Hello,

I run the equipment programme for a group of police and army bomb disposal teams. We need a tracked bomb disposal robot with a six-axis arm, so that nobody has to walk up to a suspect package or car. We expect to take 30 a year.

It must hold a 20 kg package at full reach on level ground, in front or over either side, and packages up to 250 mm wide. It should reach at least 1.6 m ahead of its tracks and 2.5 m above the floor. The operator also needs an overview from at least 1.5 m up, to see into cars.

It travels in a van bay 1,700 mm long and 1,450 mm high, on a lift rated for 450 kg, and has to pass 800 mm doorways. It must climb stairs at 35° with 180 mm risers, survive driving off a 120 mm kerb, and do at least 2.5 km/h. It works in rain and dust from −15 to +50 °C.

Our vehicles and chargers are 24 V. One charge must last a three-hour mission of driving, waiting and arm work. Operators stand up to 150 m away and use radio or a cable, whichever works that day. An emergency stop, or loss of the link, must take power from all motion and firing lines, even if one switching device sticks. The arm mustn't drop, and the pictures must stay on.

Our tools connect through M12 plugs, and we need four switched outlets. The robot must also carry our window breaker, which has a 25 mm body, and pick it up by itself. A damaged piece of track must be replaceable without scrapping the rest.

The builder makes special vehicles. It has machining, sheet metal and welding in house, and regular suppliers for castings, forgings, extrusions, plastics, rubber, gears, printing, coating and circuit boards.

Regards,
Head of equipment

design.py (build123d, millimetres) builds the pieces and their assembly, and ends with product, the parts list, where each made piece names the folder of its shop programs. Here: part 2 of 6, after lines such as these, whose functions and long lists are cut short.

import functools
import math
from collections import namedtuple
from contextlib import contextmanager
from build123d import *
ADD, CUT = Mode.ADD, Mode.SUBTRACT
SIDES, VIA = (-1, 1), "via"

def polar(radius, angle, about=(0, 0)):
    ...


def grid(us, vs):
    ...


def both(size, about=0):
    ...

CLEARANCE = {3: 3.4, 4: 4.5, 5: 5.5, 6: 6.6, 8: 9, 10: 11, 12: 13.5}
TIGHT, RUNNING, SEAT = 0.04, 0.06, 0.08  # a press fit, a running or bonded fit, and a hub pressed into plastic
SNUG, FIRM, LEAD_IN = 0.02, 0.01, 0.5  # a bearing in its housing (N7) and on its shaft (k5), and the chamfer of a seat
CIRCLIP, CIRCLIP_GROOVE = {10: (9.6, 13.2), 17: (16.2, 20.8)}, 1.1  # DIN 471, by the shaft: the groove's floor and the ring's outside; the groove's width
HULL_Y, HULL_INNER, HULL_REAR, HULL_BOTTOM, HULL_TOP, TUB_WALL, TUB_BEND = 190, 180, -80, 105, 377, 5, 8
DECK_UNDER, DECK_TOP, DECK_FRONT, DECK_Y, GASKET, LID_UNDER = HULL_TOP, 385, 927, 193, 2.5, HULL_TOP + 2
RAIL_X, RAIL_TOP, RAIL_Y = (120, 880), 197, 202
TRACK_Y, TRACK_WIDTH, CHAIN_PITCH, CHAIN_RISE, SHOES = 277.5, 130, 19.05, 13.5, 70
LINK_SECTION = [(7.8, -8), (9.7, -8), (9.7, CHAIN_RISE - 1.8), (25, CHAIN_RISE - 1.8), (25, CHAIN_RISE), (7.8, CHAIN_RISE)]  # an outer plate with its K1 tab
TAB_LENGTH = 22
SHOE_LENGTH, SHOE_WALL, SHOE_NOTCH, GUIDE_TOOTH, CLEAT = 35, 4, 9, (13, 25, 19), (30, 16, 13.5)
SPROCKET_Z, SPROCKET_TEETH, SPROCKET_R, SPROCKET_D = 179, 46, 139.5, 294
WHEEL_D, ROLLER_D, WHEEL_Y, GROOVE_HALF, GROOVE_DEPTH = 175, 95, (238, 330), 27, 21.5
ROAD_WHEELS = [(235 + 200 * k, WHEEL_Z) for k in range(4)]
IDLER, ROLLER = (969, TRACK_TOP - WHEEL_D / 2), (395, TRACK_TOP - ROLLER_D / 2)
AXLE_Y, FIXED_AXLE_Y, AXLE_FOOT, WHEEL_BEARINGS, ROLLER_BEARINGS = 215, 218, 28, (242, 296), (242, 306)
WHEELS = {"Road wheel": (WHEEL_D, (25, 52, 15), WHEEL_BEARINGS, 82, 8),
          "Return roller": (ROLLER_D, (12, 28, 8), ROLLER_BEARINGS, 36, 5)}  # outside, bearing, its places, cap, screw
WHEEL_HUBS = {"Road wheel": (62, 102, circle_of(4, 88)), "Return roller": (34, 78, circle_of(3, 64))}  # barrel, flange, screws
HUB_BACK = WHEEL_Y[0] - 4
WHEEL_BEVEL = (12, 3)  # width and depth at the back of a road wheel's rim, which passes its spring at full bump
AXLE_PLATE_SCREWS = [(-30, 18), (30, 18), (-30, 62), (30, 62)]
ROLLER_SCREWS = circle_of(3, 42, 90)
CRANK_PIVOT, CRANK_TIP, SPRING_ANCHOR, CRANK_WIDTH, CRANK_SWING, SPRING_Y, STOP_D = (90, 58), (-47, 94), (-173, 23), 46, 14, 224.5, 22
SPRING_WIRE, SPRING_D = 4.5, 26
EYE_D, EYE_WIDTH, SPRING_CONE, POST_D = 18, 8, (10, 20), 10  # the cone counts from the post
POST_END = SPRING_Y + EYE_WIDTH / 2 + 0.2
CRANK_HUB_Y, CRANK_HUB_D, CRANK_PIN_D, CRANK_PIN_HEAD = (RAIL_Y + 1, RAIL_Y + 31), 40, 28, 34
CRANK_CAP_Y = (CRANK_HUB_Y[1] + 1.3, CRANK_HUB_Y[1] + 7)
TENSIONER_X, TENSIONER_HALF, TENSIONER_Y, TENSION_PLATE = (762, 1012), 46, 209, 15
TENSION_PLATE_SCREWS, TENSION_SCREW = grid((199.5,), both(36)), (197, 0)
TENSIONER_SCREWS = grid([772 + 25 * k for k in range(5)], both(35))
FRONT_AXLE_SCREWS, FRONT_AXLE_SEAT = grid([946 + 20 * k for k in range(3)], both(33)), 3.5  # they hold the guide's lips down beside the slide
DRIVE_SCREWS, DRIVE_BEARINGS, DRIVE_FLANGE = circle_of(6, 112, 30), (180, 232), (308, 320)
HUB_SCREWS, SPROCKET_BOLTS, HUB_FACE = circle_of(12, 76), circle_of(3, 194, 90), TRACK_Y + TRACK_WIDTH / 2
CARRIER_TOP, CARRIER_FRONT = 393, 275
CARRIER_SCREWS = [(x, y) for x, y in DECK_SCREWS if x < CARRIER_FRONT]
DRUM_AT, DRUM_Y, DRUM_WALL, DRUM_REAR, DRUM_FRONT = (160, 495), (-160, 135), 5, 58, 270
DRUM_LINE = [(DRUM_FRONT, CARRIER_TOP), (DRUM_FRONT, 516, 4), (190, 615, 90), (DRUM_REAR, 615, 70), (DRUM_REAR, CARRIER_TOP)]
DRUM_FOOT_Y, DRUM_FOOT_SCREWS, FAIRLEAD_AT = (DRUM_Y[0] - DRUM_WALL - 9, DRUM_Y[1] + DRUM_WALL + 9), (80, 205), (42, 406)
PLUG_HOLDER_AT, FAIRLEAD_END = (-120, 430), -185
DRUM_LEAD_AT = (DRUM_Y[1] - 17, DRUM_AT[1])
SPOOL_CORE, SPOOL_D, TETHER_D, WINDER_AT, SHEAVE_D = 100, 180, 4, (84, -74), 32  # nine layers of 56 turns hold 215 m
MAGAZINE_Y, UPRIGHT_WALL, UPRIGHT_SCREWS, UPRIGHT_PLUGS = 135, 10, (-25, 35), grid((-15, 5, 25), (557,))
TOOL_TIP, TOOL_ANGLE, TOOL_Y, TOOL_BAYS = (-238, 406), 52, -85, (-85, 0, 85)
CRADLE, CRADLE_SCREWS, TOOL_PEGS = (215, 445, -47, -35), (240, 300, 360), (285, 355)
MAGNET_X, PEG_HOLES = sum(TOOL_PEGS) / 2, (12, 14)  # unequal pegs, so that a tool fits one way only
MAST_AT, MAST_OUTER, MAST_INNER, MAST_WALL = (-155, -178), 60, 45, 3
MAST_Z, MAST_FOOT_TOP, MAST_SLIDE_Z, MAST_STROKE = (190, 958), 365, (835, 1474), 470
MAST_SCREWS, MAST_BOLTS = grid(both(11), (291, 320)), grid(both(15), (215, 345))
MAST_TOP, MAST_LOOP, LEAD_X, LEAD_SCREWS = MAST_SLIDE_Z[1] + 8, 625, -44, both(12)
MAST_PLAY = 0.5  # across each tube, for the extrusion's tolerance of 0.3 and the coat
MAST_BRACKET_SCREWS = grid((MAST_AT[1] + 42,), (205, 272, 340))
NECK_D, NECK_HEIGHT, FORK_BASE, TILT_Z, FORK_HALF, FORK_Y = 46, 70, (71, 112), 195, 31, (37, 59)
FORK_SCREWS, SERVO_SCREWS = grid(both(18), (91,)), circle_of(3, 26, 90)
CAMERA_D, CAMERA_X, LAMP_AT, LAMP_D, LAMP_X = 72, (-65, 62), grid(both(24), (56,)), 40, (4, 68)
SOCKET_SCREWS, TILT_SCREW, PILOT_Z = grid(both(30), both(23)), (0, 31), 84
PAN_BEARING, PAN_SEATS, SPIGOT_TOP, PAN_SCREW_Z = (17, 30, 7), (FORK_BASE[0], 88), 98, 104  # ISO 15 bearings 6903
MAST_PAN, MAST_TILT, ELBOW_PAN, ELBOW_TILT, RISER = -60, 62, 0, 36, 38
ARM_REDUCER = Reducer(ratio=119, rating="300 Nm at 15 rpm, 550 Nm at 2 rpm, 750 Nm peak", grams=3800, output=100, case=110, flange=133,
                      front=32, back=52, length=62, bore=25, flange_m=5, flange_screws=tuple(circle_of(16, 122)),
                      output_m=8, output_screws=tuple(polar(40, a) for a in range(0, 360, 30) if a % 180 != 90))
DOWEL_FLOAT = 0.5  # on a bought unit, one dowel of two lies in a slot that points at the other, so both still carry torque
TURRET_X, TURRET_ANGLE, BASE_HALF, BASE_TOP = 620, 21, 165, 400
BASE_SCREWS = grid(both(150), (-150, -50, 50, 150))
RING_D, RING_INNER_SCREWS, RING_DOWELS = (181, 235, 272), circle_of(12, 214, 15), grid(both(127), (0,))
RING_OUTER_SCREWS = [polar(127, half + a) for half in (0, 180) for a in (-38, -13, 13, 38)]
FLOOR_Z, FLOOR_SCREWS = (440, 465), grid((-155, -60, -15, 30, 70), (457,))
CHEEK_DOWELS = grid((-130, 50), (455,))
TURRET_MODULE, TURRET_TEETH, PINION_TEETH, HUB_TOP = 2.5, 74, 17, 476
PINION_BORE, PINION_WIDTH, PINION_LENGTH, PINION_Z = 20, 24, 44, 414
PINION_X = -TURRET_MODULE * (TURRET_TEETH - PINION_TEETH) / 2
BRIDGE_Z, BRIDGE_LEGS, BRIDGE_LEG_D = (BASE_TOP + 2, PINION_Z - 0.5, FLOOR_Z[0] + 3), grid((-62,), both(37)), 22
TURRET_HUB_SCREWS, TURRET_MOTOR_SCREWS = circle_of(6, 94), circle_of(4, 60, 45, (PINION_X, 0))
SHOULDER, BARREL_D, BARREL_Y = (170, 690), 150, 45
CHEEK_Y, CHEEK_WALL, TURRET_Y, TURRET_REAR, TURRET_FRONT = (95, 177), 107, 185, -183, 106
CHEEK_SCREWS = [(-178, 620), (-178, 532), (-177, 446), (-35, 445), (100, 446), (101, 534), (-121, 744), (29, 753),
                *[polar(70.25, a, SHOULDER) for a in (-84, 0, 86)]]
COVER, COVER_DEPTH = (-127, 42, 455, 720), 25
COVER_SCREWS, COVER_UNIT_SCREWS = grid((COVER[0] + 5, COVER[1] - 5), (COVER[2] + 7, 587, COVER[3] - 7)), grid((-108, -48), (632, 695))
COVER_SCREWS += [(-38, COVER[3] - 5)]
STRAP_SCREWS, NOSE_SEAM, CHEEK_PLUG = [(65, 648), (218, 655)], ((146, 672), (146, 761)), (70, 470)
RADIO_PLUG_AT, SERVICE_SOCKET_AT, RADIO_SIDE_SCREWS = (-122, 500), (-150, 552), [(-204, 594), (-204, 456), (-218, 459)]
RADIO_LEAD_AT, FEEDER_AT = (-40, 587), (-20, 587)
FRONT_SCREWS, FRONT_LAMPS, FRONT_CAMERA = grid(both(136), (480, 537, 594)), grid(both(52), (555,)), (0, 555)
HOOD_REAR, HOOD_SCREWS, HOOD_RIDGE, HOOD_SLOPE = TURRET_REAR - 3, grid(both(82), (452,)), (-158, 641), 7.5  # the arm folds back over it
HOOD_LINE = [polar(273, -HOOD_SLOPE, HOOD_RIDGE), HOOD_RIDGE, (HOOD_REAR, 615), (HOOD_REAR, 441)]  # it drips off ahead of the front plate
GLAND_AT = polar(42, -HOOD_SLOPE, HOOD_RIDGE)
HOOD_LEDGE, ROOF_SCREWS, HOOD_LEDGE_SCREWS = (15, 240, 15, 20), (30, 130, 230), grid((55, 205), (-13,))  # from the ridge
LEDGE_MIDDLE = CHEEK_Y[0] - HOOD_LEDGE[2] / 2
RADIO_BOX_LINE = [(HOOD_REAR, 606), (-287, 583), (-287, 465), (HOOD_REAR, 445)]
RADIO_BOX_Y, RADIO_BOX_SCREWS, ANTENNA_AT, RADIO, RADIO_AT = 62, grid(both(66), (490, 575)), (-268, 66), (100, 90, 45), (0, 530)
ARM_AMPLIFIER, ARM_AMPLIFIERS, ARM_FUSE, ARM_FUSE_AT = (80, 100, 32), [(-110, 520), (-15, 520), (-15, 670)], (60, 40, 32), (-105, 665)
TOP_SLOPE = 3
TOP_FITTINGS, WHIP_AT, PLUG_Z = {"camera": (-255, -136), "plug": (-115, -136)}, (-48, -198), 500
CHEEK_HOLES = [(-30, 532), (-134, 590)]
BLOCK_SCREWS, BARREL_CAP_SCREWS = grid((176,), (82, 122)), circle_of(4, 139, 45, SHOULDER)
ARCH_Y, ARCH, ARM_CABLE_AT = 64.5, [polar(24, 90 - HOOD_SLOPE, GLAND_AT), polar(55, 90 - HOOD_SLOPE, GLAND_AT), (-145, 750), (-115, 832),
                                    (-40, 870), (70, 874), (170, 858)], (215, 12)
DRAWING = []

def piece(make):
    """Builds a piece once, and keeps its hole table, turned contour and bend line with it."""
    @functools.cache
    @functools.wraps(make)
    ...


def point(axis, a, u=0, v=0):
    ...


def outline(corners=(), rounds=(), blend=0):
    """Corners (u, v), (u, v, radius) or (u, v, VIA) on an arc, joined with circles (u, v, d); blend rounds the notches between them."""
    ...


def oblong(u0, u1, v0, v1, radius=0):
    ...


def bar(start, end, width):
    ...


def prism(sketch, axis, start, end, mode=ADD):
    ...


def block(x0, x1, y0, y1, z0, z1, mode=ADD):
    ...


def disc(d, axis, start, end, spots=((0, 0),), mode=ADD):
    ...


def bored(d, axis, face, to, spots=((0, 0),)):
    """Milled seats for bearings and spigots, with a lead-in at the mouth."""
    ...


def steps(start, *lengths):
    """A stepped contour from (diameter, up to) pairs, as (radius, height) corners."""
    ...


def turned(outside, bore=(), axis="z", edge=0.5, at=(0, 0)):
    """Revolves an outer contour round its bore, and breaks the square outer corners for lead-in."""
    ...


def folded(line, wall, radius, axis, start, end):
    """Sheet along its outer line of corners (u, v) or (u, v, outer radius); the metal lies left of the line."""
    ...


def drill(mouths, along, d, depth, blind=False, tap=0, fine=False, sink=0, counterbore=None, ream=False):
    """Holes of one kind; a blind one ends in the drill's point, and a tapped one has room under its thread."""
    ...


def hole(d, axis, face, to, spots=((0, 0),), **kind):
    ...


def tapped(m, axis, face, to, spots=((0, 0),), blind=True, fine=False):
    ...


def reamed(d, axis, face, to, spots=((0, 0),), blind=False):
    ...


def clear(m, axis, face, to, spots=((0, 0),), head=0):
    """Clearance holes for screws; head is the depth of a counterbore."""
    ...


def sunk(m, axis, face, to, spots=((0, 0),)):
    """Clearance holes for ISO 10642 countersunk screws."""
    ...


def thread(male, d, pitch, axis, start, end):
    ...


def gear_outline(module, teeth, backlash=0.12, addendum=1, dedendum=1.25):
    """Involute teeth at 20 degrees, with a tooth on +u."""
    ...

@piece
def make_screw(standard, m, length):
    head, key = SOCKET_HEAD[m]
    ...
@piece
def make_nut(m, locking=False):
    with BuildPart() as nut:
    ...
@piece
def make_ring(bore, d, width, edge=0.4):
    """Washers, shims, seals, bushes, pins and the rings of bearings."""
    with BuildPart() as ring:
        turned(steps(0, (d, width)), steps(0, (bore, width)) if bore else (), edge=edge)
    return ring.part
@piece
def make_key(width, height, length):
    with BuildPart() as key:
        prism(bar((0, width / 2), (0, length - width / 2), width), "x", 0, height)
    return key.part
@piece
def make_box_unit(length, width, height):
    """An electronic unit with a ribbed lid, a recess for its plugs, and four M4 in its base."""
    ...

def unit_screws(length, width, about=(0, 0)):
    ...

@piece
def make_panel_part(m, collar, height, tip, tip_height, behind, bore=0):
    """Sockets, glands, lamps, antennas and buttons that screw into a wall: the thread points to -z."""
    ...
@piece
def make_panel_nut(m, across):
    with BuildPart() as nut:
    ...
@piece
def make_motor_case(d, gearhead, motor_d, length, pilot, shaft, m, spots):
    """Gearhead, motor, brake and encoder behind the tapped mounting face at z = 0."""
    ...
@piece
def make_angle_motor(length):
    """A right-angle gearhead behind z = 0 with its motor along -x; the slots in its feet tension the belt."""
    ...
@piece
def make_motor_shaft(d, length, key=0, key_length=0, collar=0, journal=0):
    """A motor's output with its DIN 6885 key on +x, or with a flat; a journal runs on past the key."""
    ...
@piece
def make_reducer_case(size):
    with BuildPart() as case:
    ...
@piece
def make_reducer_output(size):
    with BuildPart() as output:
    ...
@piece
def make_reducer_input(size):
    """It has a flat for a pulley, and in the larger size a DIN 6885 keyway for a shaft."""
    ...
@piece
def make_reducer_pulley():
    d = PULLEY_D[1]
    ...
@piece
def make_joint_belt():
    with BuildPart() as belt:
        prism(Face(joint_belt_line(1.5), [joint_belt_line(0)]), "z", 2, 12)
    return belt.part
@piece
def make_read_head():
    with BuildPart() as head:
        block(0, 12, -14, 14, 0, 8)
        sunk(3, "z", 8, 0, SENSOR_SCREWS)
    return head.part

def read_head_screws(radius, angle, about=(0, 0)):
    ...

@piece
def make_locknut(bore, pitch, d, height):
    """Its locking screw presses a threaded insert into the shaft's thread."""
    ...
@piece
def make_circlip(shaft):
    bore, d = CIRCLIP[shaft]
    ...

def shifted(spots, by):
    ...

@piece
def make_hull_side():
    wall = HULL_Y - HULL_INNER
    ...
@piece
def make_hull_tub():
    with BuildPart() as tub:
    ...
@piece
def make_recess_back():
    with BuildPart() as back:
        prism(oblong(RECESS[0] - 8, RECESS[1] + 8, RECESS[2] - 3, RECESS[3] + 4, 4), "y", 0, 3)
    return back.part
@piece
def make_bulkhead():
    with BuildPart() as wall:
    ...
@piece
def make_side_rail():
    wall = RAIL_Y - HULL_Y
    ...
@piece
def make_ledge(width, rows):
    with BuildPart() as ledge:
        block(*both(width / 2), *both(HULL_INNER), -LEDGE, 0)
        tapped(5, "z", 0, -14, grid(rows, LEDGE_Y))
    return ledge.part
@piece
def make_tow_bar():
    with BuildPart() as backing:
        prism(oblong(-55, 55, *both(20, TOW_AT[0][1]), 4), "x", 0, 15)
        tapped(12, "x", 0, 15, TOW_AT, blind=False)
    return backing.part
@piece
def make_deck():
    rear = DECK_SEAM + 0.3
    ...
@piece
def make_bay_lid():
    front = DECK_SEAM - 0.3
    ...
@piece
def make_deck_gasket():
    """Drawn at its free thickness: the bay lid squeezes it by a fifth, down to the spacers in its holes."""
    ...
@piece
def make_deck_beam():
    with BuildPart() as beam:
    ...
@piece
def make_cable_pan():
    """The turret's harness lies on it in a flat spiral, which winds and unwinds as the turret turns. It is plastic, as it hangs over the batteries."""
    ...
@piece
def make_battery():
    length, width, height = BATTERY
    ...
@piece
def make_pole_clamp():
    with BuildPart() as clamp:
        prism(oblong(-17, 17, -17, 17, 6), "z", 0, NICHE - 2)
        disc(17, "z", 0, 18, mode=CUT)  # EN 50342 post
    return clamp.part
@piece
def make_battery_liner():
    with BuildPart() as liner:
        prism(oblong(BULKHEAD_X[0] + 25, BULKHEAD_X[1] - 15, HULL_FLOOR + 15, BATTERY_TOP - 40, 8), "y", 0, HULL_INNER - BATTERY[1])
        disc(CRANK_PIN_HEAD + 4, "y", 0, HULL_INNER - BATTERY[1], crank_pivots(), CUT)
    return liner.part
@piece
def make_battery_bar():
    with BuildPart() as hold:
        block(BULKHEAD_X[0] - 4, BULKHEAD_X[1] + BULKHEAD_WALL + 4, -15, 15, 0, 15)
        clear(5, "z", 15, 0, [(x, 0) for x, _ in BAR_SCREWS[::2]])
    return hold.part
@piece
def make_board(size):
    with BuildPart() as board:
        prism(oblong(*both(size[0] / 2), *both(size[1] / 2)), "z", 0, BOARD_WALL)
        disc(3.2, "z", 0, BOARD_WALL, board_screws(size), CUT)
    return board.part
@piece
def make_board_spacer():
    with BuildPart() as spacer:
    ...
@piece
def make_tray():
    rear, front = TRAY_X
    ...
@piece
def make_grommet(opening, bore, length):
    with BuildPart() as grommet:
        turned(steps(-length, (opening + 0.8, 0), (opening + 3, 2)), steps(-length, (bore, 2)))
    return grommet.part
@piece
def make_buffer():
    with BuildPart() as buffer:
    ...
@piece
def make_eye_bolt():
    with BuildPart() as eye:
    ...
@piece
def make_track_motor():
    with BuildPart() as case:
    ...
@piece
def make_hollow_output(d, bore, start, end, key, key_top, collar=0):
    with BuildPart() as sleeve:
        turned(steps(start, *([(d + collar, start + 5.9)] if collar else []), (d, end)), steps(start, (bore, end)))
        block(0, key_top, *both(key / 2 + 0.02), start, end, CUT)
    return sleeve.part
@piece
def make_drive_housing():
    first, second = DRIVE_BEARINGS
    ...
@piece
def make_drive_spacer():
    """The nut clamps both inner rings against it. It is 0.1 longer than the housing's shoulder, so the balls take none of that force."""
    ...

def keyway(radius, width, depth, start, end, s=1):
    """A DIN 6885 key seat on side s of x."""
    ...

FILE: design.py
@piece
def make_drive_shaft():
    first, second = DRIVE_BEARINGS
    with BuildPart() as shaft:
        turned(steps(100, (38, first - 13), (40, second + 18), (50, DRIVE_FLANGE[0]), (96, DRIVE_FLANGE[1]),
                     (40 - RUNNING, DRIVE_FLANGE[1] + 5)), steps(100, (20, DRIVE_FLANGE[1] + 5)))
        thread(True, 40, 1.5, "z", first - 13, first)
        keyway(19, 10, 5, 106, 162)
        tapped(6, "z", DRIVE_FLANGE[1], DRIVE_FLANGE[0], HUB_SCREWS, blind=False)
    return shaft.part


@piece
def make_sprocket_hub():
    seat = TRACK_Y + 40.5
    with BuildPart() as hub:
        turned(steps(242, (149.9, seat), (220, seat + 8)) + [(81, seat + 8), (73, HUB_FACE)],
               steps(242, (132, DRIVE_FLANGE[1]), (40, DRIVE_FLANGE[1] + 7)) + [(0, DRIVE_FLANGE[1] + 7), (0, HUB_FACE)])
        sunk(6, "z", HUB_FACE, DRIVE_FLANGE[1], HUB_SCREWS)
        clear(12, "z", seat + 8, seat, SPROCKET_BOLTS)
    return hub.part


@piece
def make_sprocket_disc():
    with BuildPart() as wheel:
        turned(steps(5, (218, GROOVE_HALF + 3), (SPROCKET_D, 40.5)), steps(5, (170, 28), (150, 40.5)), edge=1)
        clear(12, "z", 40.5, 5, SPROCKET_BOLTS)
    return wheel.part


@piece
def make_sprocket_ring():
    with BuildPart() as ring:
        with BuildSketch(Plane.XY.offset(-5)):
            Circle(SPROCKET_R + 7)
            with PolarLocations(SPROCKET_R, SPROCKET_TEETH, 90 + 180 / SPROCKET_TEETH):
                Circle(6.2, mode=CUT)  # ISO 606 roller seat 12B
                Polygon((-3, -5.2), (9, -10), (9, 10), (-3, 5.2), align=None, mode=CUT)
            Circle(75.1, mode=CUT)
        extrude(amount=10)
        clear(12, "z", 5, -5, SPROCKET_BOLTS)
    return ring.part


@functools.cache
def chain_line(inset=0):
    """The chain's pitch line round sprocket, front wheel and road wheels, from the sprocket's top, in (x, z)."""
    small = WHEEL_D / 2 - CHAIN_RISE - inset
    wheels = [(Vector(0, SPROCKET_Z), SPROCKET_R - inset), (Vector(IDLER), small), (Vector(ROAD_WHEELS[3]), small), (Vector(ROAD_WHEELS[0]), small)]
    return belt_line(wheels)


def belt_line(wheels):
    """A closed line clockwise round (centre, radius) wheels."""
    outs = [math.degrees(math.atan2((b - a).Y, (b - a).X) + math.acos((r - s) / (b - a).length))
            for (a, r), (b, s) in zip(wheels, wheels[1:] + wheels[:1])]
    edges = []
    for k, (centre, radius) in enumerate(wheels):
        (ahead, next_radius), leave, then = wheels[(k + 1) % len(wheels)], outs[k], outs[(k + 1) % len(wheels)]
        edges.append(Edge.make_line(polar(radius, leave, tuple(centre)), polar(next_radius, leave, tuple(ahead))))
        edges.append(Edge.make_three_point_arc(*[polar(next_radius, leave - share * ((leave - then) % 360), tuple(ahead)) for share in (0, 0.5, 1)]))
    return edges


def along_line(edges, distance):
    """The place at a distance along a line in (x, z): x runs with it, z points to its left."""
    for edge in edges:
        if distance <= edge.length:
            at, way = edge.position_at(distance / edge.length), edge.tangent_at(distance / edge.length)
            return Pos(at.X, 0, at.Y) * Rot(0, -math.degrees(math.atan2(way.Y, way.X)), 0)
        distance -= edge.length


def chain_places(count, first=0.0):
    length = sum(edge.length for edge in chain_line())
    return [along_line(chain_line(), (k + first) * length / count) for k in range(count)]


@piece
def make_track_chain():
    with BuildPart() as tab:
        prism(outline(LINK_SECTION), "x", *both(TAB_LENGTH / 2))
    with BuildPart() as chain:
        plates = Face(Wire(chain_line(-8)), [Wire(chain_line(8))])
        for s in SIDES:
            prism(plates, "y", 5.85 * s, 7.9 * s)
        disc(12, "y", -7, 7, [(at.position.X, at.position.Z) for at in chain_places(2 * SHOES, 0.5)])
        add([at * Rot(0, 0, turn) * tab.part for at in chain_places(SHOES) for turn in (0, 180)])
    return chain.part


@piece
def make_track_shoe():
    inner, outer, height = GUIDE_TOOTH
    half, notch = SHOE_LENGTH / 2, SHOE_NOTCH
    with BuildPart() as shoe:
        folded([(half, SHOE_WALL), (-half, SHOE_WALL), (-half, -height)], SHOE_WALL, SHOE_WALL, "y", -outer, outer)
        block(-half, notch - half, -inner, inner, -height, SHOE_WALL, CUT)
        for s in SIDES:
            prism(outline([(half, s * outer), (half, s * TRACK_WIDTH / 2, 2), (-half, s * TRACK_WIDTH / 2, 2), (-half, s * (outer + SHOE_WALL)),
                           (notch - half, s * (outer + SHOE_WALL)), (notch - half, s * outer)]), "z", 0, SHOE_WALL)
    return shoe.part


@piece
def make_track_cleat():
    """It is vulcanised onto its shoe, and fills the rounds of the guide teeth's bends."""
    base, crown, height = CLEAT
    inner, outer, _ = GUIDE_TOOTH
    end = TRACK_WIDTH / 2
    with BuildPart() as cleat:
        prism(outline([(-base / 2, 0), (base / 2, 0), (base / 2 - 0.2, 4), (crown / 2, height), (-crown / 2, height), (0.2 - base / 2, 4)]), "y",
              *both(end))
        prism(outline([(-end, 0), (end, 0), (end - 0.7, height), (0.7 - end, height)]), "x", *both(base), Mode.INTERSECT)
        bend = (2 * SHOE_WALL - SHOE_LENGTH / 2, -2 * SHOE_WALL)
        for s in SIDES:
            block(-base / 2, bend[0], s * inner, s * outer, -SHOE_WALL, 0)
        disc(4 * SHOE_WALL, "y", *both(outer), [bend], CUT)
    return cleat.part


@piece
def make_wheel(name):
    (inner, outer), (d, _, _, cap, _), (barrel, _, spots) = WHEEL_Y, WHEELS[name], WHEEL_HUBS[name]
    with BuildPart() as wheel:
        land, waist = d - 2 * GROOVE_DEPTH, min(d - 2 * GROOVE_DEPTH, 78)
        groove = [(waist, TRACK_Y - 9), (land, TRACK_Y + 9)] if waist < land else []
        back = [(d / 2 - WHEEL_BEVEL[0], inner), (d / 2, inner + WHEEL_BEVEL[1])] if name == "Road wheel" else [(d / 2, inner)]
        turned(back + steps(inner, (d, TRACK_Y - GROOVE_HALF), *groove, (waist, TRACK_Y + GROOVE_HALF), (d, outer))[1:],
               steps(inner, (barrel - SEAT, outer - 6), (cap, outer)), edge=1)
        tapped(5, "z", inner, TRACK_Y - GROOVE_HALF, spots, blind=False)
    return wheel.part


@piece
def make_wheel_hub(name):
    """It keeps its grip on the bearings up to 60 C, which acetal would lose, and its flange is screwed to the wheel's back."""
    (_, (_, seat, width), bearings, _, _), (barrel, flange, spots) = WHEELS[name], WHEEL_HUBS[name]
    end, bore = WHEEL_Y[1] - 7, seat - (TIGHT if seat > 50 else SNUG)
    with BuildPart() as hub:
        turned(steps(HUB_BACK, (flange, WHEEL_Y[0]), (barrel, end)),
               steps(HUB_BACK, (bore, bearings[0] + width), (seat - 5, bearings[1]), (bore, end)))
        sunk(5, "z", HUB_BACK, WHEEL_Y[0], spots)
    return hub.part


@piece
def make_wheel_cap(name):
    """It stands still on the axle's end and keeps the wheel on; the narrow gap round it keeps grit from the bearing."""
    _, (bore, _, width), bearings, recess, m = WHEELS[name]
    face, sink = WHEEL_Y[1], 1.12 * m
    with BuildPart() as cap:
        turned(steps(bearings[1] + width, (bore + 4, face - 5), (recess - 2, face)),
               steps(bearings[1] + width, (CLEARANCE[m], face - sink + CLEARANCE[m] / 2)) + [(sink, face)])
    return cap.part


@piece
def make_wheel_axle(face):
    """Its collar is welded to the carrier's face. A drop from a kerb, 13 kN on one wheel, gives 300 MPa at the bearing's shoulder."""
    (bore, _, width), (first, second) = WHEELS["Road wheel"][1:3]
    with BuildPart() as axle:
        turned(steps(AXLE_Y - 11, (AXLE_FOOT - RUNNING, face), (37, face + 6), (32, first), (bore, second + width)))  # ISO 15 bearings 6205
        fillet([e for e in axle.edges().filter_by(GeomType.CIRCLE) if math.dist((e.radius, e.arc_center.Z), (bore / 2, first)) < 0.01], 1)
        DRAWING[-1]["fillets"] = {bore / 2: 1}
        tapped(8, "z", second + width, second - 2)
    return axle.part


@piece
def make_roller_axle():
    with BuildPart() as axle:
        turned(steps(HULL_INNER + 0.5, (20 - RUNNING, HULL_Y), (56, HULL_Y + 8), (20, WHEEL_Y[0] - 2), (16, ROLLER_BEARINGS[0]),
                     (12, ROLLER_BEARINGS[1] + 8)))
        tapped(5, "z", ROLLER_BEARINGS[1] + 8, ROLLER_BEARINGS[1] - 4)
        clear(6, "z", HULL_Y + 8, HULL_Y, ROLLER_SCREWS)
    return axle.part


@piece
def make_axle_plate():
    wall = FIXED_AXLE_Y - RAIL_Y
    with BuildPart() as plate:
        prism(outline([(-24, -23, 12), (24, -23, 12), (42, 8, 10), (42, 74, 10), (-42, 74, 10), (-42, 8, 10)]), "y", 0, wall)
        reamed(AXLE_FOOT, "y", 0, wall)
        clear(8, "y", 0, wall, AXLE_PLATE_SCREWS)
    return plate.part


@piece
def make_bell_crank():
    wheel = (-CRANK_PIVOT[0], -CRANK_PIVOT[1])
    with BuildPart() as crank:
        prism(bar((0, 0), wheel, CRANK_WIDTH), "y", 0, 12)
        prism(bar((0, 0), CRANK_TIP, 26), "y", 0, 12)
        disc(54, "y", 0, 12)
        disc(CRANK_HUB_D + 0.2, "y", 0, 12, mode=CUT)
        reamed(AXLE_FOOT, "y", 0, 12, [wheel])
        reamed(10, "y", 0, 12, [CRANK_TIP])
    return crank.part


@piece
def make_crank_hub():
    """Its long bush takes the overhung wheel's moment at 16 MPa with the spring at full stretch."""
    with BuildPart() as hub:
        turned(steps(CRANK_HUB_Y[0], (CRANK_HUB_D, CRANK_HUB_Y[1])), steps(CRANK_HUB_Y[0], (32, CRANK_HUB_Y[1])))
    return hub.part


@piece
def make_crank_pin():
    """A stud, pressed through hull side and rail from inside. With the robot balanced on one sprung pair it bears 146 Nm:
    70 MPa in the pin, and 80 on its seat."""
    with BuildPart() as pin:
        turned(steps(HULL_INNER - 3, (CRANK_PIN_HEAD, HULL_INNER), (CRANK_PIN_D + TIGHT, RAIL_Y - 1))
               + steps(RAIL_Y, (CRANK_PIN_D - RUNNING, CRANK_CAP_Y[0])))
        tapped(12, "z", CRANK_CAP_Y[0], CRANK_CAP_Y[0] - 19)
    return pin.part


@piece
def make_crank_cap():
    start, end = CRANK_CAP_Y
    with BuildPart() as cap:
        turned(steps(start, (36, start + 2.5), (22, end)), steps(start, (CLEARANCE[12], end)))
    return cap.part


@piece
def make_crank_stop():
    with BuildPart() as stop:
        turned(steps(RAIL_Y, (STOP_D, AXLE_Y + 1)), steps(RAIL_Y, (CLEARANCE[10], AXLE_Y + 1)))
    return stop.part


@piece
def make_spring_post(foot, face):
    with BuildPart() as post:
        turned(steps(foot + 0.5, (POST_D + TIGHT, face), (14, 2 * SPRING_Y - POST_END), (POST_D - RUNNING, POST_END),
                     (CIRCLIP[POST_D][0], POST_END + CIRCLIP_GROOVE), (POST_D - RUNNING, POST_END + 3)), edge=0.3)
    return post.part


@piece
def make_wheel_spring():
    """Its last coils are coned down behind the heads of two swivel eyes, so no wire is bent into a hook. The eyes' centres are 130 apart when
    it is free, and it is fitted stretched, so that its wheel carries an eighth of the robot."""
    length, (neck, cone) = math.dist(CRANK_TIP, SPRING_ANCHOR), SPRING_CONE
    end = [(EYE_WIDTH / 2 - 0.5, POST_D / 2 + 1), (EYE_WIDTH / 2 - 0.5, neck), (EYE_WIDTH / 2 + SPRING_WIRE / 2, neck), (SPRING_D / 2, cone)]
    with BuildPart() as spring:
        turned(end + [(r, length - h) for r, h in end[::-1]], edge=0)
        eyes = grid((0,), (0, length))
        disc(EYE_D, "y", *both(EYE_WIDTH / 2), eyes)
        disc(POST_D + 0.2, "y", *both(EYE_WIDTH / 2), eyes, CUT)
    return spring.part


@piece
def make_tension_guide():
    rear, front = TENSIONER_X
    with BuildPart() as guide:
        prism(oblong(rear, front, *both(TENSIONER_HALF)), "y", HULL_Y, TENSIONER_Y)
        prism(outline([(910, -25, 7), (front, -25), (front, 25), (910, 25, 7)]), "y", HULL_Y, RAIL_Y, CUT)
        prism(outline([(920, -19, 7), (front, -19), (front, 19), (920, 19, 7)]), "y", RAIL_Y, TENSIONER_Y, CUT)
        clear(6, "y", TENSIONER_Y, HULL_Y, TENSIONER_SCREWS, head=5)
        clear(8, "y", TENSIONER_Y, HULL_Y, FRONT_AXLE_SCREWS, head=FRONT_AXLE_SEAT)
        tapped(8, "x", front, front - 12.5, TENSION_PLATE_SCREWS)
    return guide.part


@piece
def make_tension_slide():
    with BuildPart() as slide:
        block(-40, 22, HULL_Y, RAIL_Y - 0.2, -24.8, 24.8)
        block(-40, 22, RAIL_Y - 0.2, AXLE_Y, -18.8, 18.8)
        disc(AXLE_FOOT, "y", AXLE_Y, AXLE_Y - 11.5, mode=CUT)
        tapped(8, "x", 22, -15, [TENSION_SCREW])
    return slide.part


@piece
def make_tension_plate():
    with BuildPart() as plate:
        prism(oblong(HULL_Y - 3, TENSIONER_Y, *both(TENSIONER_HALF), 3), "x", 0, TENSION_PLATE)
        clear(8, "x", TENSION_PLATE, 0, [*TENSION_PLATE_SCREWS, TENSION_SCREW])
    return plate.part


# ---------------------------------------------------------------- rear deck
def upright_screws():
    return grid(UPRIGHT_SCREWS, both(MAGAZINE_Y))


def on_tool(along, up):
    return polar(up, TOOL_ANGLE + 90, polar(along, TOOL_ANGLE, TOOL_TIP))


@piece
def make_carrier():
    with BuildPart() as carrier:
        prism(outline([(-191, -218, 4), (CARRIER_FRONT, -218, 8), (CARRIER_FRONT, DECK_Y, 8), (-90, DECK_Y, 8), (-90, -138, 8),
                       (-191, -138, 4)]), "z", DECK_TOP, CARRIER_TOP)
        prism(oblong(-200, MAST_AT[0] + MAST_OUTER / 2 + 1, *both(MAST_OUTER / 2 + 1, MAST_AT[1]), 2), "z", DECK_TOP,
              CARRIER_TOP, CUT)  # a fork, so that it lifts off past the mast
        prism(oblong(75, 230, -140, 115, 12), "z", DECK_TOP, CARRIER_TOP, CUT)
        sunk(5, "z", CARRIER_TOP, DECK_TOP, CARRIER_SCREWS)
        sunk(5, "z", DECK_TOP, CARRIER_TOP, upright_screws())
        tapped(5, "z", CARRIER_TOP, DECK_TOP, grid(DRUM_FOOT_SCREWS, DRUM_FOOT_Y), blind=False)
    return carrier.part


@piece
def make_drum_side():
    with BuildPart() as side:
        prism(outline(DRUM_LINE), "y", 0, DRUM_WALL)
        clear(8, "y", 0, DRUM_WALL, [DRUM_AT])
        clear(8, "y", 0, DRUM_WALL, shifted([WINDER_AT], DRUM_AT))
    return side.part


@piece
def make_drum_hood():
    with BuildPart() as hood:
        folded(DRUM_LINE, 2, 2, "y", *DRUM_Y)
        disc(16.4, "x", DRUM_FRONT - 2, DRUM_FRONT, [PLUG_HOLDER_AT], CUT)
        disc(16.4, "x", DRUM_REAR, DRUM_REAR + 2, [FAIRLEAD_AT], CUT)
        disc(14, "x", DRUM_REAR, DRUM_REAR + 2, [DRUM_LEAD_AT], CUT)
    return hood.part


@piece
def make_drum_foot():
    with BuildPart() as foot:
        prism(oblong(DRUM_FOOT_SCREWS[0] - 20, DRUM_FOOT_SCREWS[1] + 15, -9, 9), "z", 0, 5)
        clear(5, "z", 5, 0, grid(DRUM_FOOT_SCREWS, (0,)))
    return foot.part


@piece
def make_reel_axle():
    """Its gearmotor lies in the spool's core."""
    start, end = DRUM_Y
    with BuildPart() as axle:
        turned(steps(start, (70, start + 30), (60, end - 30), (70, end)), axis="y")
        disc(16, "y", start, end, [WINDER_AT])
        disc(SHEAVE_D, "y", *both(6, FAIRLEAD_AT[0]), [WINDER_AT])
        for face, way in zip(DRUM_Y, (1, -1)):
            prism(bar((0, 0), WINDER_AT, 28), "y", face, face + 10 * way)
            tapped(8, "y", face, face + 16 * way, [(0, 0), WINDER_AT])
    return axle.part


@piece
def make_reel_spool():
    start, end = DRUM_Y[0] + 30.2, DRUM_Y[1] - 30.2
    with BuildPart() as spool:
        turned(steps(start, (SPOOL_D, start + 4), (SPOOL_CORE, end - 4), (SPOOL_D, end)), steps(start, (60.1, end)), axis="y")
    return spool.part


@piece
def make_magazine_upright():
    _, _, under, top = CRADLE
    with BuildPart() as upright:
        prism(outline([(-45, CARRIER_TOP), (55, CARRIER_TOP), (55, 590, 6), (28, 622, 8), (*on_tool(420, under - 12), 4),
                       (*on_tool(420, top), 3), (*on_tool(218, top), 3), (-45, 520, 8)]), "y", *both(UPRIGHT_WALL / 2))
        prism(oblong(-12, 22, 420, 520, 12), "y", *both(UPRIGHT_WALL / 2), CUT)
        clear(5, "y", *both(UPRIGHT_WALL / 2), [on_tool(along, (under + top) / 2) for along in CRADLE_SCREWS])
        tapped(5, "z", CARRIER_TOP, CARRIER_TOP + 13, grid(UPRIGHT_SCREWS, (0,)))
        tapped(5, "y", *both(UPRIGHT_WALL / 2), UPRIGHT_PLUGS, blind=False)
    return upright.part


@piece
def make_magazine_cradle():
    start, end, under, top = CRADLE
    half = MAGAZINE_Y - UPRIGHT_WALL / 2
    with BuildPart() as cradle:
        prism(oblong(start, end, -half, half, 3), "z", under, top)
        for y in TOOL_BAYS:
            prism(oblong(375, end + 20, *both(28, y), 12), "z", under, top, CUT)
            prism(oblong(start + 12, 268, *both(28, y), 10), "z", under, top, CUT)
        reamed(10, "z", top, under, grid(TOOL_PEGS, TOOL_BAYS))
        reamed(20, "z", top, under, grid((MAGNET_X,), TOOL_BAYS))
        for s in SIDES:
            tapped(5, "y", s * half, s * (half - 12), grid(CRADLE_SCREWS, ((under + top) / 2,)))
    return cradle.part


@piece
def make_tool_peg(hole_d):
    """Its cone draws in a tool that is set down 5 mm aside."""
    _, _, under, top = CRADLE
    with BuildPart() as peg:
        turned(steps(under + 0.5, (10 + TIGHT, top), (hole_d - 0.2, top + 7)) + [(1, top + 17)])
    return peg.part

@piece
def make_tool_block():
    with BuildPart() as grip:
        block(265, 375, -30, 30, CRADLE[3], 48)
        block(280, 350, -20, 20, 48, 66)
        reamed(25, "x", 375, 265)
        for x, d in zip(TOOL_PEGS, PEG_HOLES):
            hole(d, "z", CRADLE[3], CRADLE[3] + 16, [(x, 0)], blind=True, sink=d + 3)
        disc(28.2, "z", CRADLE[3], CRADLE[3] + 4, [(MAGNET_X, 0)], CUT)
        tapped(6, "z", CRADLE[3] + 4, CRADLE[3] + 14, [(MAGNET_X, 0)])
        tapped(8, "y", -30, -11, grid((310, 336), (0,)), blind=False)
    return grip.part


@piece
def make_tool():
    with BuildPart() as tool:
        turned(steps(60, (24.9, 375), (56, 392), (40, 402), (62, 428), (30, 440)), axis="x", edge=1)
    return tool.part


@piece
def make_tool_cap():
    with BuildPart() as cap:
        turned([(12, -8), (24, 4), (24, 40), (17, 78)], [(0, -8), (0, 59), *steps(59, (24.1, 78))], axis="x")
    return cap.part


# ---------------------------------------------------------------- mast; x and y count from its axis
def square(size, radius=0):
    return oblong(*both(size / 2), *both(size / 2), radius)


@piece
def make_mast_bracket():
    near, far, front = MAST_OUTER / 2, MAST_OUTER / 2 + 24, HULL_REAR - MAST_AT[0]
    with BuildPart() as bracket:
        prism(oblong(-near, front, MAST_Z[0], MAST_Z[0] + 170), "y", near, far)
        clear(8, "y", far, near, MAST_BOLTS, head=9)
        tapped(8, "x", front, front - 18, [(y - MAST_AT[1], z) for y, z in MAST_BRACKET_SCREWS])
    return bracket.part


@piece
def make_mast_tube():
    half = MAST_OUTER / 2
    with BuildPart() as tube:
        prism(square(MAST_OUTER, MAST_WALL), "z", *MAST_Z)
        prism(square(MAST_OUTER - 2 * MAST_WALL), "z", *MAST_Z, CUT)
        clear(6, "y", -half, MAST_WALL - half, MAST_SCREWS)
        clear(8, "y", half, half - MAST_WALL, MAST_BOLTS)
        tapped(3, "y", half, half - MAST_WALL, grid(LEAD_SCREWS, (MAST_Z[1] - 12,)), blind=False)
    return tube.part


@piece
def make_mast_foot():
    half = (MAST_OUTER - MAST_PLAY) / 2 - MAST_WALL
    with BuildPart() as foot:
        block(-half, half, -half, half, MAST_Z[0], MAST_FOOT_TOP)
        tapped(6, "y", -half, 11 - half, MAST_SCREWS)
        tapped(8, "y", half, half - 14, MAST_BOLTS)
        tapped(10, "z", MAST_FOOT_TOP, MAST_FOOT_TOP - 18)
        hole(12, "z", MAST_Z[0], MAST_FOOT_TOP, [(-15, -2)])
    return foot.part


@piece
def make_mast_slide():
    half = MAST_INNER / 2
    with BuildPart() as tube:
        prism(square(MAST_INNER, MAST_WALL), "z", *MAST_SLIDE_Z)
        prism(square(MAST_INNER - 2 * MAST_WALL), "z", *MAST_SLIDE_Z, CUT)
        clear(4, "y", -half, MAST_WALL - half, grid(LEAD_SCREWS, (MAST_SLIDE_Z[1] - 14,)))
        tapped(3, "y", -half, MAST_WALL - half, grid(both(15), (MAST_SLIDE_Z[0] + 12,)), blind=False)
    return tube.part


@piece
def make_mast_guide():
    with BuildPart() as guide:
        prism(square(MAST_OUTER, 3), "z", 0, 7)
        prism(square(MAST_OUTER - 2 * MAST_WALL - MAST_PLAY, 1), "z", -22, 0)
        prism(square(MAST_INNER + MAST_PLAY, 3.15), "z", -22, 7, CUT)
        hole(3.1, "y", (MAST_OUTER - MAST_PLAY) / 2 - MAST_WALL, MAST_INNER / 2, grid(LEAD_SCREWS, (-12,)))
    return guide.part


@piece
def make_mast_slider():
    size = MAST_OUTER - 2 * MAST_WALL - MAST_PLAY
    with BuildPart() as slider:
        prism(square(size, 1), "z", 0, 24)
        prism(square(MAST_INNER + MAST_PLAY, 3.15), "z", 0, 24, CUT)
        sunk(3, "y", -size / 2, -MAST_INNER / 2, grid(both(15), (12,)))
    return slider.part


@piece
def make_mast_cap():
    plug = MAST_INNER - 2 * MAST_WALL - MAST_PLAY
    with BuildPart() as cap:
        prism(oblong(-38, 38, -31, 31, 5), "z", 0, 8)
        prism(square(plug, 2), "z", -26, 0)
        tapped(5, "z", 8, 0, SOCKET_SCREWS, blind=False)
        sunk(8, "z", 8, -26)
        tapped(4, "y", -plug / 2, 11 - plug / 2, grid(LEAD_SCREWS, (-14,)))
    return cap.part


@piece
def make_mast_actuator():
    top = MAST_Z[1] - 10
    with BuildPart() as case:
        turned(steps(MAST_FOOT_TOP - 15, (10, MAST_FOOT_TOP), (36, top)),
               [(0, MAST_FOOT_TOP - 15), (0, MAST_FOOT_TOP + 60), *steps(MAST_FOOT_TOP + 60, (20.1, top))])
        thread(True, 10, 1.5, "z", MAST_FOOT_TOP, MAST_FOOT_TOP - 15)
    return case.part


@piece
def make_mast_rod():
    top = MAST_SLIDE_Z[1] - 26
    with BuildPart() as rod:
        turned(steps(MAST_FOOT_TOP + 60 + MAST_STROKE, (20, top)))
        tapped(8, "z", top, top - 18)
    return rod.part


@piece
def make_lead_bracket():
    with BuildPart() as bracket:
        prism(oblong(LEAD_X - 14, 22, -22, 11, 3), "y", 0, 4)
        clear(4, "y", 0, 4, grid((*LEAD_SCREWS, LEAD_X), (0,)))
    return bracket.part


@piece
def make_junction_box(fixed):
    """Its leads leave by the underside; y counts from the face that it is screwed to."""
    with BuildPart() as box:
        prism(oblong(LEAD_X - 14, 20 if fixed else -MAST_OUTER / 2 - 1, -20, 10, 3), "y", 0, 24)
        if fixed:
            clear(3, "y", 24, 0, grid(LEAD_SCREWS, (0,)))
        else:
            tapped(4, "y", 0, 10, [(LEAD_X, 0)])
    return box.part


# ---------------------------------------------------------------- camera heads
@piece
def make_head_socket():
    with BuildPart() as socket:
        prism(oblong(-38, 38, -31, 31, 5), "z", -4, 22)
        disc(NECK_D, "z", 0, 22, mode=CUT)
        clear(5, "z", 22, -4, SOCKET_SCREWS, head=6)
        tapped(6, "x", 38, NECK_D / 2 - 1, [(0, 12)], blind=False)
    return socket.part


@piece
def make_head_riser():
    with BuildPart() as riser:
        prism(oblong(-36, 36, -29, 29, 6), "z", 0, RISER)
        disc(40, "z", 0, RISER, mode=CUT)
        clear(5, "z", RISER, 0, SOCKET_SCREWS)
    return riser.part


@piece
def make_knob_screw():
    with BuildPart() as knob:
        turned([(1.5, 0), *steps(1.5, (6, 18), (12, 24), (26, 36))], edge=0.6)
        with PolarLocations(15, 6):
            Cylinder(4, 80, mode=CUT)
        thread(True, 6, 1, "z", 1.5, 18)
    return knob.part


@piece
def make_head_neck():
    """The fork turns on its hollow spigot, so the servo's shaft only drives. A knock of 16 Nm gives 36 MPa there, and 940 N on each bearing."""
    bore, _, width = PAN_BEARING
    clip = PAN_SEATS[1] + width
    with BuildPart() as neck:
        turned(steps(0, (NECK_D - RUNNING, NECK_HEIGHT), (18.4, PAN_SEATS[0]), (bore - RUNNING, clip), (CIRCLIP[bore][0], clip + CIRCLIP_GROOVE),
                     (bore - RUNNING, SPIGOT_TOP)),
               steps(0, (38, NECK_HEIGHT - 5), (0, SPIGOT_TOP)))
        hole(9, "z", SPIGOT_TOP, NECK_HEIGHT - 5)
        reamed(14, "z", NECK_HEIGHT - 5, NECK_HEIGHT - 2, blind=True)
        sunk(3, "z", NECK_HEIGHT, NECK_HEIGHT - 5, SERVO_SCREWS)
        hole(8, "x", -NECK_D / 2, -17, [(0, 42)])  # the supply comes in
        hole(13, "y", NECK_D / 2, 17, [(0, 41)])  # the leads to fork and camera go out
        hole(3, "x", NECK_D / 2, 17, [(0, 12)], sink=6)  # the knob's cone point clocks and holds the head
    return neck.part


@piece
def make_pan_driver():
    """It shuts the bearings' bore, and the fork's set screw passes through it onto the flat of the servo's shaft."""
    top, seat = FORK_BASE[1], PAN_BEARING[1]
    with BuildPart() as driver:
        turned(steps(SPIGOT_TOP + 1, (seat - RUNNING, top), (seat + 4, top + 2)))
        reamed(8, "z", SPIGOT_TOP + 1, top - 3.5, blind=True)
        clear(6, "x", -seat / 2, -1, [(0, PAN_SCREW_Z)])
    return driver.part


@piece
def make_fork_base():
    (low, high), (_, seat, width) = FORK_BASE, PAN_BEARING
    with BuildPart() as base:
        block(*both(FORK_HALF), *both(FORK_Y[0]), low, high)
        disc(seat - 3, "z", low, high, mode=CUT)
        bored(seat - SNUG, "z", low, PAN_SEATS[0] + width)
        bored(seat - SNUG, "z", high, PAN_SEATS[1])
        tapped(6, "x", -FORK_HALF, 1 - seat / 2, [(0, PAN_SCREW_Z)], blind=False)
        tapped(8, "x", FORK_HALF, FORK_HALF - 8, [(0, PILOT_Z)], fine=True)
        hole(5, "z", high, PILOT_Z, [(20, 0)], blind=True)
        for s in SIDES:
            tapped(5, "y", s * FORK_Y[0], s * (FORK_Y[0] - 12), FORK_SCREWS)
    return base.part


@piece
def make_fork_arm(s):
    inner, outer = (s * y for y in FORK_Y)
    with BuildPart() as arm:
        prism(outline([(-FORK_HALF, FORK_BASE[0]), (FORK_HALF, FORK_BASE[0]), (FORK_HALF, TILT_Z), (0, TILT_Z + FORK_HALF, VIA),
                       (-FORK_HALF, TILT_Z)]), "y", inner, outer)
        clear(5, "y", outer, inner, FORK_SCREWS, head=6)
        if s > 0:
            disc(41, "y", inner, inner + 17, [(0, TILT_Z)], CUT)
            sunk(3, "y", outer, inner + 17, shifted(SERVO_SCREWS, (0, TILT_Z)))
            hole(7, "x", -FORK_HALF, -19, [(inner + 9, TILT_Z)])
        else:
            reamed(8 + RUNNING, "y", inner, inner - 14, [(0, TILT_Z)], blind=True)
    return arm.part


@piece
def make_tilt_servo():
    with BuildPart() as case:
        turned(steps(0, (40, 17)), steps(0, (8.15, 12)) + [(0, 12), (0, 17)], axis="y")
        tapped(3, "y", 17, 11, SERVO_SCREWS)
    return case.part


@piece
def make_tilt_shaft():
    with BuildPart() as shaft:
        turned(steps(-8.5, (7.98, 11.9)), axis="y")
        block(-4, 4, -8.5, -1, -4, -3, CUT)
    return shaft.part


@piece
def make_camera_housing():
    rear, front = CAMERA_X
    with BuildPart() as housing:
        turned([(CAMERA_D / 2 - 3, rear), (CAMERA_D / 2, rear + 3), (CAMERA_D / 2, front)],
               steps(rear, (0, rear + 5), (58, front - 5), (64, front)), axis="x")
        hole(9, "x", rear, rear + 5)
        for s in SIDES:
            reamed(8, "y", s * CAMERA_D / 2, s * 27)
        tapped(3, "z", -21, -3.6, [TILT_SCREW], blind=False)
        sunk(3, "x", rear, rear + 5, grid(both(18), (0,)))
        tapped(4, "z", CAMERA_D / 2, 28, [(LAMP_X[0] - 5, 0)], blind=False)
    return housing.part


@piece
def make_zoom_camera():
    rear, front = CAMERA_X[0] + 5, CAMERA_X[1] - 6
    with BuildPart() as camera:
        turned(steps(rear + 16, (54, front - 30), (44, front)), [(0, rear + 16), (0, front - 3), (17, front)], axis="x")
        disc(8, "x", rear, rear + 16, grid(both(18), (0,)))  # its plugs lie between these feet
        tapped(3, "x", rear, rear + 7, grid(both(18), (0,)))
    return camera.part


@piece
def make_lamp_bracket():
    with BuildPart() as bracket:
        prism(outline([(-18, 28), (18, 28), (26, 50), (-26, 50)], [(*at, 32) for at in LAMP_AT], 2), "x", LAMP_X[0] - 10, LAMP_X[0])
        disc(CAMERA_D, "x", LAMP_X[0] - 10, LAMP_X[0], mode=CUT)
        clear(5, "x", LAMP_X[0] - 10, LAMP_X[0], LAMP_AT)
        clear(4, "z", 50, 35, [(LAMP_X[0] - 5, 0)])
    return bracket.part


@piece
def make_lamp():
    start, end = LAMP_X
    with BuildPart() as lamp:
        turned(steps(start, (LAMP_D - 2, end - 10), (LAMP_D + 2, end)), [(0, start), (0, end - 12), (17, end)], axis="x")
        tapped(5, "x", start, start + 9)
    return lamp.part


# ---------------------------------------------------------------- turret
HOOD_GLAND = Pos(*point("y", ARCH_Y, *GLAND_AT)) * Rot(0, HOOD_SLOPE, 0)
HOOD_ROOF = Pos(*point("y", 0, *HOOD_RIDGE)) * Rot(0, HOOD_SLOPE, 0)
CHEEK_TOP = Pos(*point("y", 0, *polar(BARREL_D / 2, 90 + TOP_SLOPE, SHOULDER))) * Rot(0, -TOP_SLOPE, 0)


def cheek_line(inset=0, radius=0):
    r = BARREL_D / 2 - inset
    nose_top = polar(r, 90 + TOP_SLOPE, SHOULDER)
    return [(TURRET_REAR + inset, FLOOR_Z[0] + inset, radius), (TURRET_FRONT - inset, FLOOR_Z[0] + inset, radius),
            (TURRET_FRONT - inset, SHOULDER[1] - r, 12 - radius),
            polar(r, -90, SHOULDER), (*polar(r, 0, SHOULDER), VIA), nose_top,
            (*polar(294 - 0.6 * inset, 180 + TOP_SLOPE, nose_top), radius), (TURRET_REAR + inset, 640 - 0.25 * inset, radius)]


@piece
def make_base_plate():
    with BuildPart() as plate:
        prism(outline([(-BASE_HALF, -BASE_HALF, 8), (BASE_HALF, -BASE_HALF, 8), (BASE_HALF, 66, 4), (195, 66, 4), (195, 138, 4),
                       (BASE_HALF, 138, 4), (BASE_HALF, BASE_HALF, 8), (-BASE_HALF, BASE_HALF, 8)]), "z", DECK_TOP, BASE_TOP)
        disc(70.4, "z", DECK_TOP, BASE_TOP, mode=CUT)
        clear(8, "z", BASE_TOP, DECK_TOP, BASE_SCREWS, head=8.5)
        sunk(8, "z", DECK_TOP, BASE_TOP, RING_INNER_SCREWS)
        sunk(6, "z", BASE_TOP, DECK_TOP, TURRET_HUB_SCREWS)
        tapped(5, "z", BASE_TOP, DECK_TOP, BLOCK_SCREWS, blind=False)
    return plate.part


@piece
def make_rest_block():
    with BuildPart() as rest:
        prism(oblong(160, 193, 70, 134, 3), "z", 0, 20)
        clear(5, "z", 20, 0, BLOCK_SCREWS, head=8)
    return rest.part


@piece
def make_slewing_inner():
    top = FLOOR_Z[0] - 4
    with BuildPart() as ring:
        turned(steps(BASE_TOP, (RING_D[1] - 0.6, top)))
        prism(gear_outline(TURRET_MODULE, TURRET_TEETH, -0.12, 1.25, (TURRET_TEETH - RING_D[0] / TURRET_MODULE) / 2), "z", BASE_TOP, top, CUT)
        tapped(8, "z", BASE_TOP, BASE_TOP + 18, RING_INNER_SCREWS)
    return ring.part


@piece
def make_slewing_outer():
    with BuildPart() as ring:
        turned(steps(BASE_TOP + 4, (RING_D[2], FLOOR_Z[0])), steps(BASE_TOP + 4, (RING_D[1], FLOOR_Z[0])))
        tapped(10, "z", FLOOR_Z[0], FLOOR_Z[0] - 20, RING_OUTER_SCREWS)
        reamed(8, "z", FLOOR_Z[0], FLOOR_Z[0] - 14, RING_DOWELS, blind=True)
    return ring.part


@piece
def make_turret_hub():
    """It leads the harness up into the turret, and carries the code ring."""
    with BuildPart() as hub:
        turned(steps(DECK_TOP - 12, (110, DECK_TOP), (70, BASE_TOP), (55 - RUNNING, HUB_TOP)), steps(DECK_TOP - 12, (46, HUB_TOP)))
        tapped(6, "z", DECK_TOP, DECK_TOP - 12, TURRET_HUB_SCREWS, blind=False)
    return hub.part


def broached(width, reach, start, end):
    block(0, reach, *both(width / 2), start, end, CUT)


@piece
def make_turret_pinion():
    tips = TURRET_MODULE * (PINION_TEETH + 2)
    with BuildPart() as pinion:
        turned(steps(0, (tips, PINION_WIDTH), (34, PINION_LENGTH)), steps(0, (PINION_BORE, PINION_LENGTH)))
        prism(outline(rounds=[(0, 0, tips + 5)]).faces()[0].cut(gear_outline(TURRET_MODULE, PINION_TEETH)), "z", 0, PINION_WIDTH, CUT)
        DRAWING[-1]["keyway"] = (6, PINION_BORE / 2 + 2.8, 0, PINION_LENGTH)  # DIN 6885
        broached(*DRAWING[-1]["keyway"])
    return pinion.part


@piece
def make_pinion_bridge():
    """It carries the end of the pinion's shaft, and so 70 % of the 3.5 kN tooth load; its legs stand in seats of the turret's floor."""
    low, plate, top = BRIDGE_Z
    with BuildPart() as bridge:
        prism(outline([(-49, -50, 12), (-49, 50, 12), (-72, 50, 12), (-88, 8, 12), (-88, -8, 12), (-72, -50, 12)]), "z", low, plate)
        disc(BRIDGE_LEG_D - TIGHT, "z", plate, top, BRIDGE_LEGS)
        bored(23, "z", plate, plate - 10, [(PINION_X, 0)])
        disc(21, "z", low, plate, [(PINION_X, 0)], CUT)
        clear(8, "z", low, top, BRIDGE_LEGS, head=9)
    return bridge.part


@piece
def make_end_washer():
    with BuildPart() as washer:
        turned(steps(0, (28, 4)))
        sunk(6, "z", 4, 0)
    return washer.part


@piece
def make_turret_floor():
    low, high = FLOOR_Z
    half, lip = CHEEK_Y[0], RING_D[2] / 2 + 3
    edge = math.sqrt(lip ** 2 - half ** 2)
    with BuildPart() as floor:
        prism(outline([(TURRET_REAR, -half), (edge, -half), (lip, 0, VIA), (edge, half), (TURRET_REAR, half)]), "z", low, high)
        bored(70, "z", low, low + 8)  # DIN 3760 seal 55x70x8
        disc(58, "z", low, high, mode=CUT)
        bored(40, "z", high, low, [(PINION_X, 0)])
        bored(BRIDGE_LEG_D, "z", low, BRIDGE_Z[2], BRIDGE_LEGS)
        tapped(8, "z", BRIDGE_Z[2], high, BRIDGE_LEGS, blind=False)
        reamed(8, "z", high, low, RING_DOWELS[1:])
        prism(bar(*grid(both(DOWEL_FLOAT, RING_DOWELS[0][0]), (0,)), 8), "z", low, low + 17, CUT)
        clear(10, "z", high, low, RING_OUTER_SCREWS, head=10.5)
        sunk(6, "z", low, high, TURRET_MOTOR_SCREWS)
        tapped(3, "z", high, high - 7, read_head_screws(33, 0))
        tapped(5, "x", TURRET_REAR, TURRET_REAR + 12, HOOD_SCREWS)
        for s in SIDES:
            tapped(8, "y", s * half, s * (half - 16), FLOOR_SCREWS)
            reamed(10, "y", s * half, s * (half - 18), CHEEK_DOWELS, blind=True)
    return floor.part


@piece
def make_cheek(s):
    inner, outer, wall = s * CHEEK_Y[0], s * CHEEK_Y[1], s * CHEEK_WALL
    with BuildPart() as cheek:
        prism(outline(cheek_line()), "y", inner, outer)
        prism(outline(cheek_line(9.5, 12)), "y", wall, outer, CUT)
        bored(ARM_REDUCER.case, "y", inner, wall, [SHOULDER])
        disc(46, "y", inner, wall, CHEEK_HOLES, CUT)
        clear(8, "y", wall, inner, FLOOR_SCREWS)
        clear(5, "y", inner, wall, shifted(ARM_REDUCER.flange_screws, SHOULDER))
        reamed(10, "y", inner, wall, CHEEK_DOWELS)
        clear(8, "y", wall, inner, [polar(up, 90 - HOOD_SLOPE, polar(along, -HOOD_SLOPE, HOOD_RIDGE)) for along, up in HOOD_LEDGE_SCREWS])
        tapped(5, "y", outer, outer - 13 * s, CHEEK_SCREWS)
        tapped(5, "x", TURRET_FRONT, TURRET_FRONT - 9.5, [(y, z) for y, z in FRONT_SCREWS if y * s > 0], blind=False)
        if s < 0:
            tapped(12, "x", TURRET_REAR, TURRET_REAR + 9.5, [RADIO_PLUG_AT, SERVICE_SOCKET_AT], blind=False, fine=True)
            drill([(CHEEK_TOP * Pos(*at, 0)).position for at in TOP_FITTINGS.values()],
                  (math.sin(math.radians(TOP_SLOPE)), 0, -math.cos(math.radians(TOP_SLOPE))), 12, 9.6, tap=12, fine=True)
    return cheek.part


def amplifier_screws():
    return [spot for at in ARM_AMPLIFIERS for spot in unit_screws(*ARM_AMPLIFIER[:2], at)] + unit_screws(*ARM_FUSE[:2], ARM_FUSE_AT)


@piece
def make_cheek_plate(s):
    inner, outer = s * CHEEK_Y[1], s * TURRET_Y
    with BuildPart() as plate:
        prism(outline(cheek_line()), "y", inner, outer)
        sunk(5, "y", outer, inner, CHEEK_SCREWS)
        if s < 0:
            prism(oblong(COVER[0] + 12, COVER[1] - 12, COVER[2] + 14, COVER[3] - 14, 8), "y", inner, outer, CUT)
            tapped(4, "y", outer, inner, COVER_SCREWS, blind=False)
            tapped(8, "y", outer, inner, STRAP_SCREWS, blind=False)
            tapped(5, "y", outer, inner, [CHEEK_PLUG], blind=False)
            prism(bar(*NOSE_SEAM, 0.6), "y", outer, outer + 0.3, CUT)
        else:
            disc(129, "y", inner, outer, [SHOULDER], CUT)
            tapped(4, "y", outer, inner, BARREL_CAP_SCREWS, blind=False)
            sunk(4, "y", outer, inner, amplifier_screws())
    return plate.part


@piece
def make_side_cover():
    inner, outer = -TURRET_Y, -TURRET_Y - COVER_DEPTH
    with BuildPart() as cover:
        prism(oblong(*COVER, 3), "y", inner, outer)
        prism(oblong(COVER[0] + 10, COVER[1] - 10, COVER[2] + 12, COVER[3] - 10, 7), "y", inner, outer + 3, CUT)
        clear(4, "y", outer, inner, COVER_SCREWS)
        clear(4, "y", outer, outer + 3, COVER_UNIT_SCREWS)
        tapped(5, "z", COVER[3], COVER[3] - 10, [WHIP_AT], blind=False)
        tapped(12, "x", COVER[0], COVER[0] + 10, [(inner - 11, PLUG_Z)], blind=False, fine=True)
    return cover.part


@piece
def make_strap():
    with BuildPart() as strap:
        prism(outline([(50, 620, 4), polar(BARREL_D / 2, -69, SHOULDER), (*polar(BARREL_D / 2, -45, SHOULDER), VIA),
                       polar(BARREL_D / 2, -17, SHOULDER), (50, 668, 4)]), "y", 0, 8)
        sunk(8, "y", 0, 8, STRAP_SCREWS)
        tapped(5, "y", 0, 8, [(152, 648)], blind=False)
    return strap.part


@piece
def make_front_plate():
    with BuildPart() as plate:
        prism(oblong(*both(CHEEK_Y[1]), FLOOR_Z[1] + 1, 602, 3), "x", 0, 4)
        disc(22.4, "x", 0, 4, [*FRONT_LAMPS, FRONT_CAMERA], CUT)
        clear(5, "x", 4, 0, FRONT_SCREWS)
    return plate.part


@piece
def make_hood():
    with BuildPart() as hood:
        folded(HOOD_LINE, 3, 4, "y", *both(CHEEK_Y[0] - 0.5))
        disc(CLEARANCE[5], "x", HOOD_REAR, TURRET_REAR, HOOD_SCREWS, CUT)
        disc(CLEARANCE[4], "x", HOOD_REAR, TURRET_REAR, RADIO_BOX_SCREWS + unit_screws(*RADIO[:2], RADIO_AT), CUT)
        disc(12, "x", HOOD_REAR, TURRET_REAR, [RADIO_LEAD_AT], CUT)
        disc(6, "x", HOOD_REAR, TURRET_REAR, [FEEDER_AT], CUT)
        with Locations(HOOD_GLAND):
            Cylinder(12.7, 10, mode=CUT)
        with Locations(*[HOOD_ROOF * Pos(*at, 0) for at in grid(ROOF_SCREWS, both(LEDGE_MIDDLE))]):
            Cylinder(CLEARANCE[5] / 2, 10, mode=CUT)
    return hood.part

@piece
def make_hood_ledge():
    """One on each cheek; the hood's roof is screwed down on them."""
    start, end, width, depth = HOOD_LEDGE
    with BuildPart() as ledge:
        block(start, end, *both(width / 2), -3 - depth, -3)
        tapped(5, "z", -3, -14, grid(ROOF_SCREWS, (0,)))
        tapped(8, "y", *both(width / 2), HOOD_LEDGE_SCREWS, blind=False)
    return ledge.part


@piece
def make_radio_wrap():
    with BuildPart() as wrap:
        folded(shifted(RADIO_BOX_LINE[:1], (-0.6, 0)) + RADIO_BOX_LINE[1:3] + shifted(RADIO_BOX_LINE[3:], (-0.6, 0)), 2, 3, "y", *both(RADIO_BOX_Y))
    return wrap.part
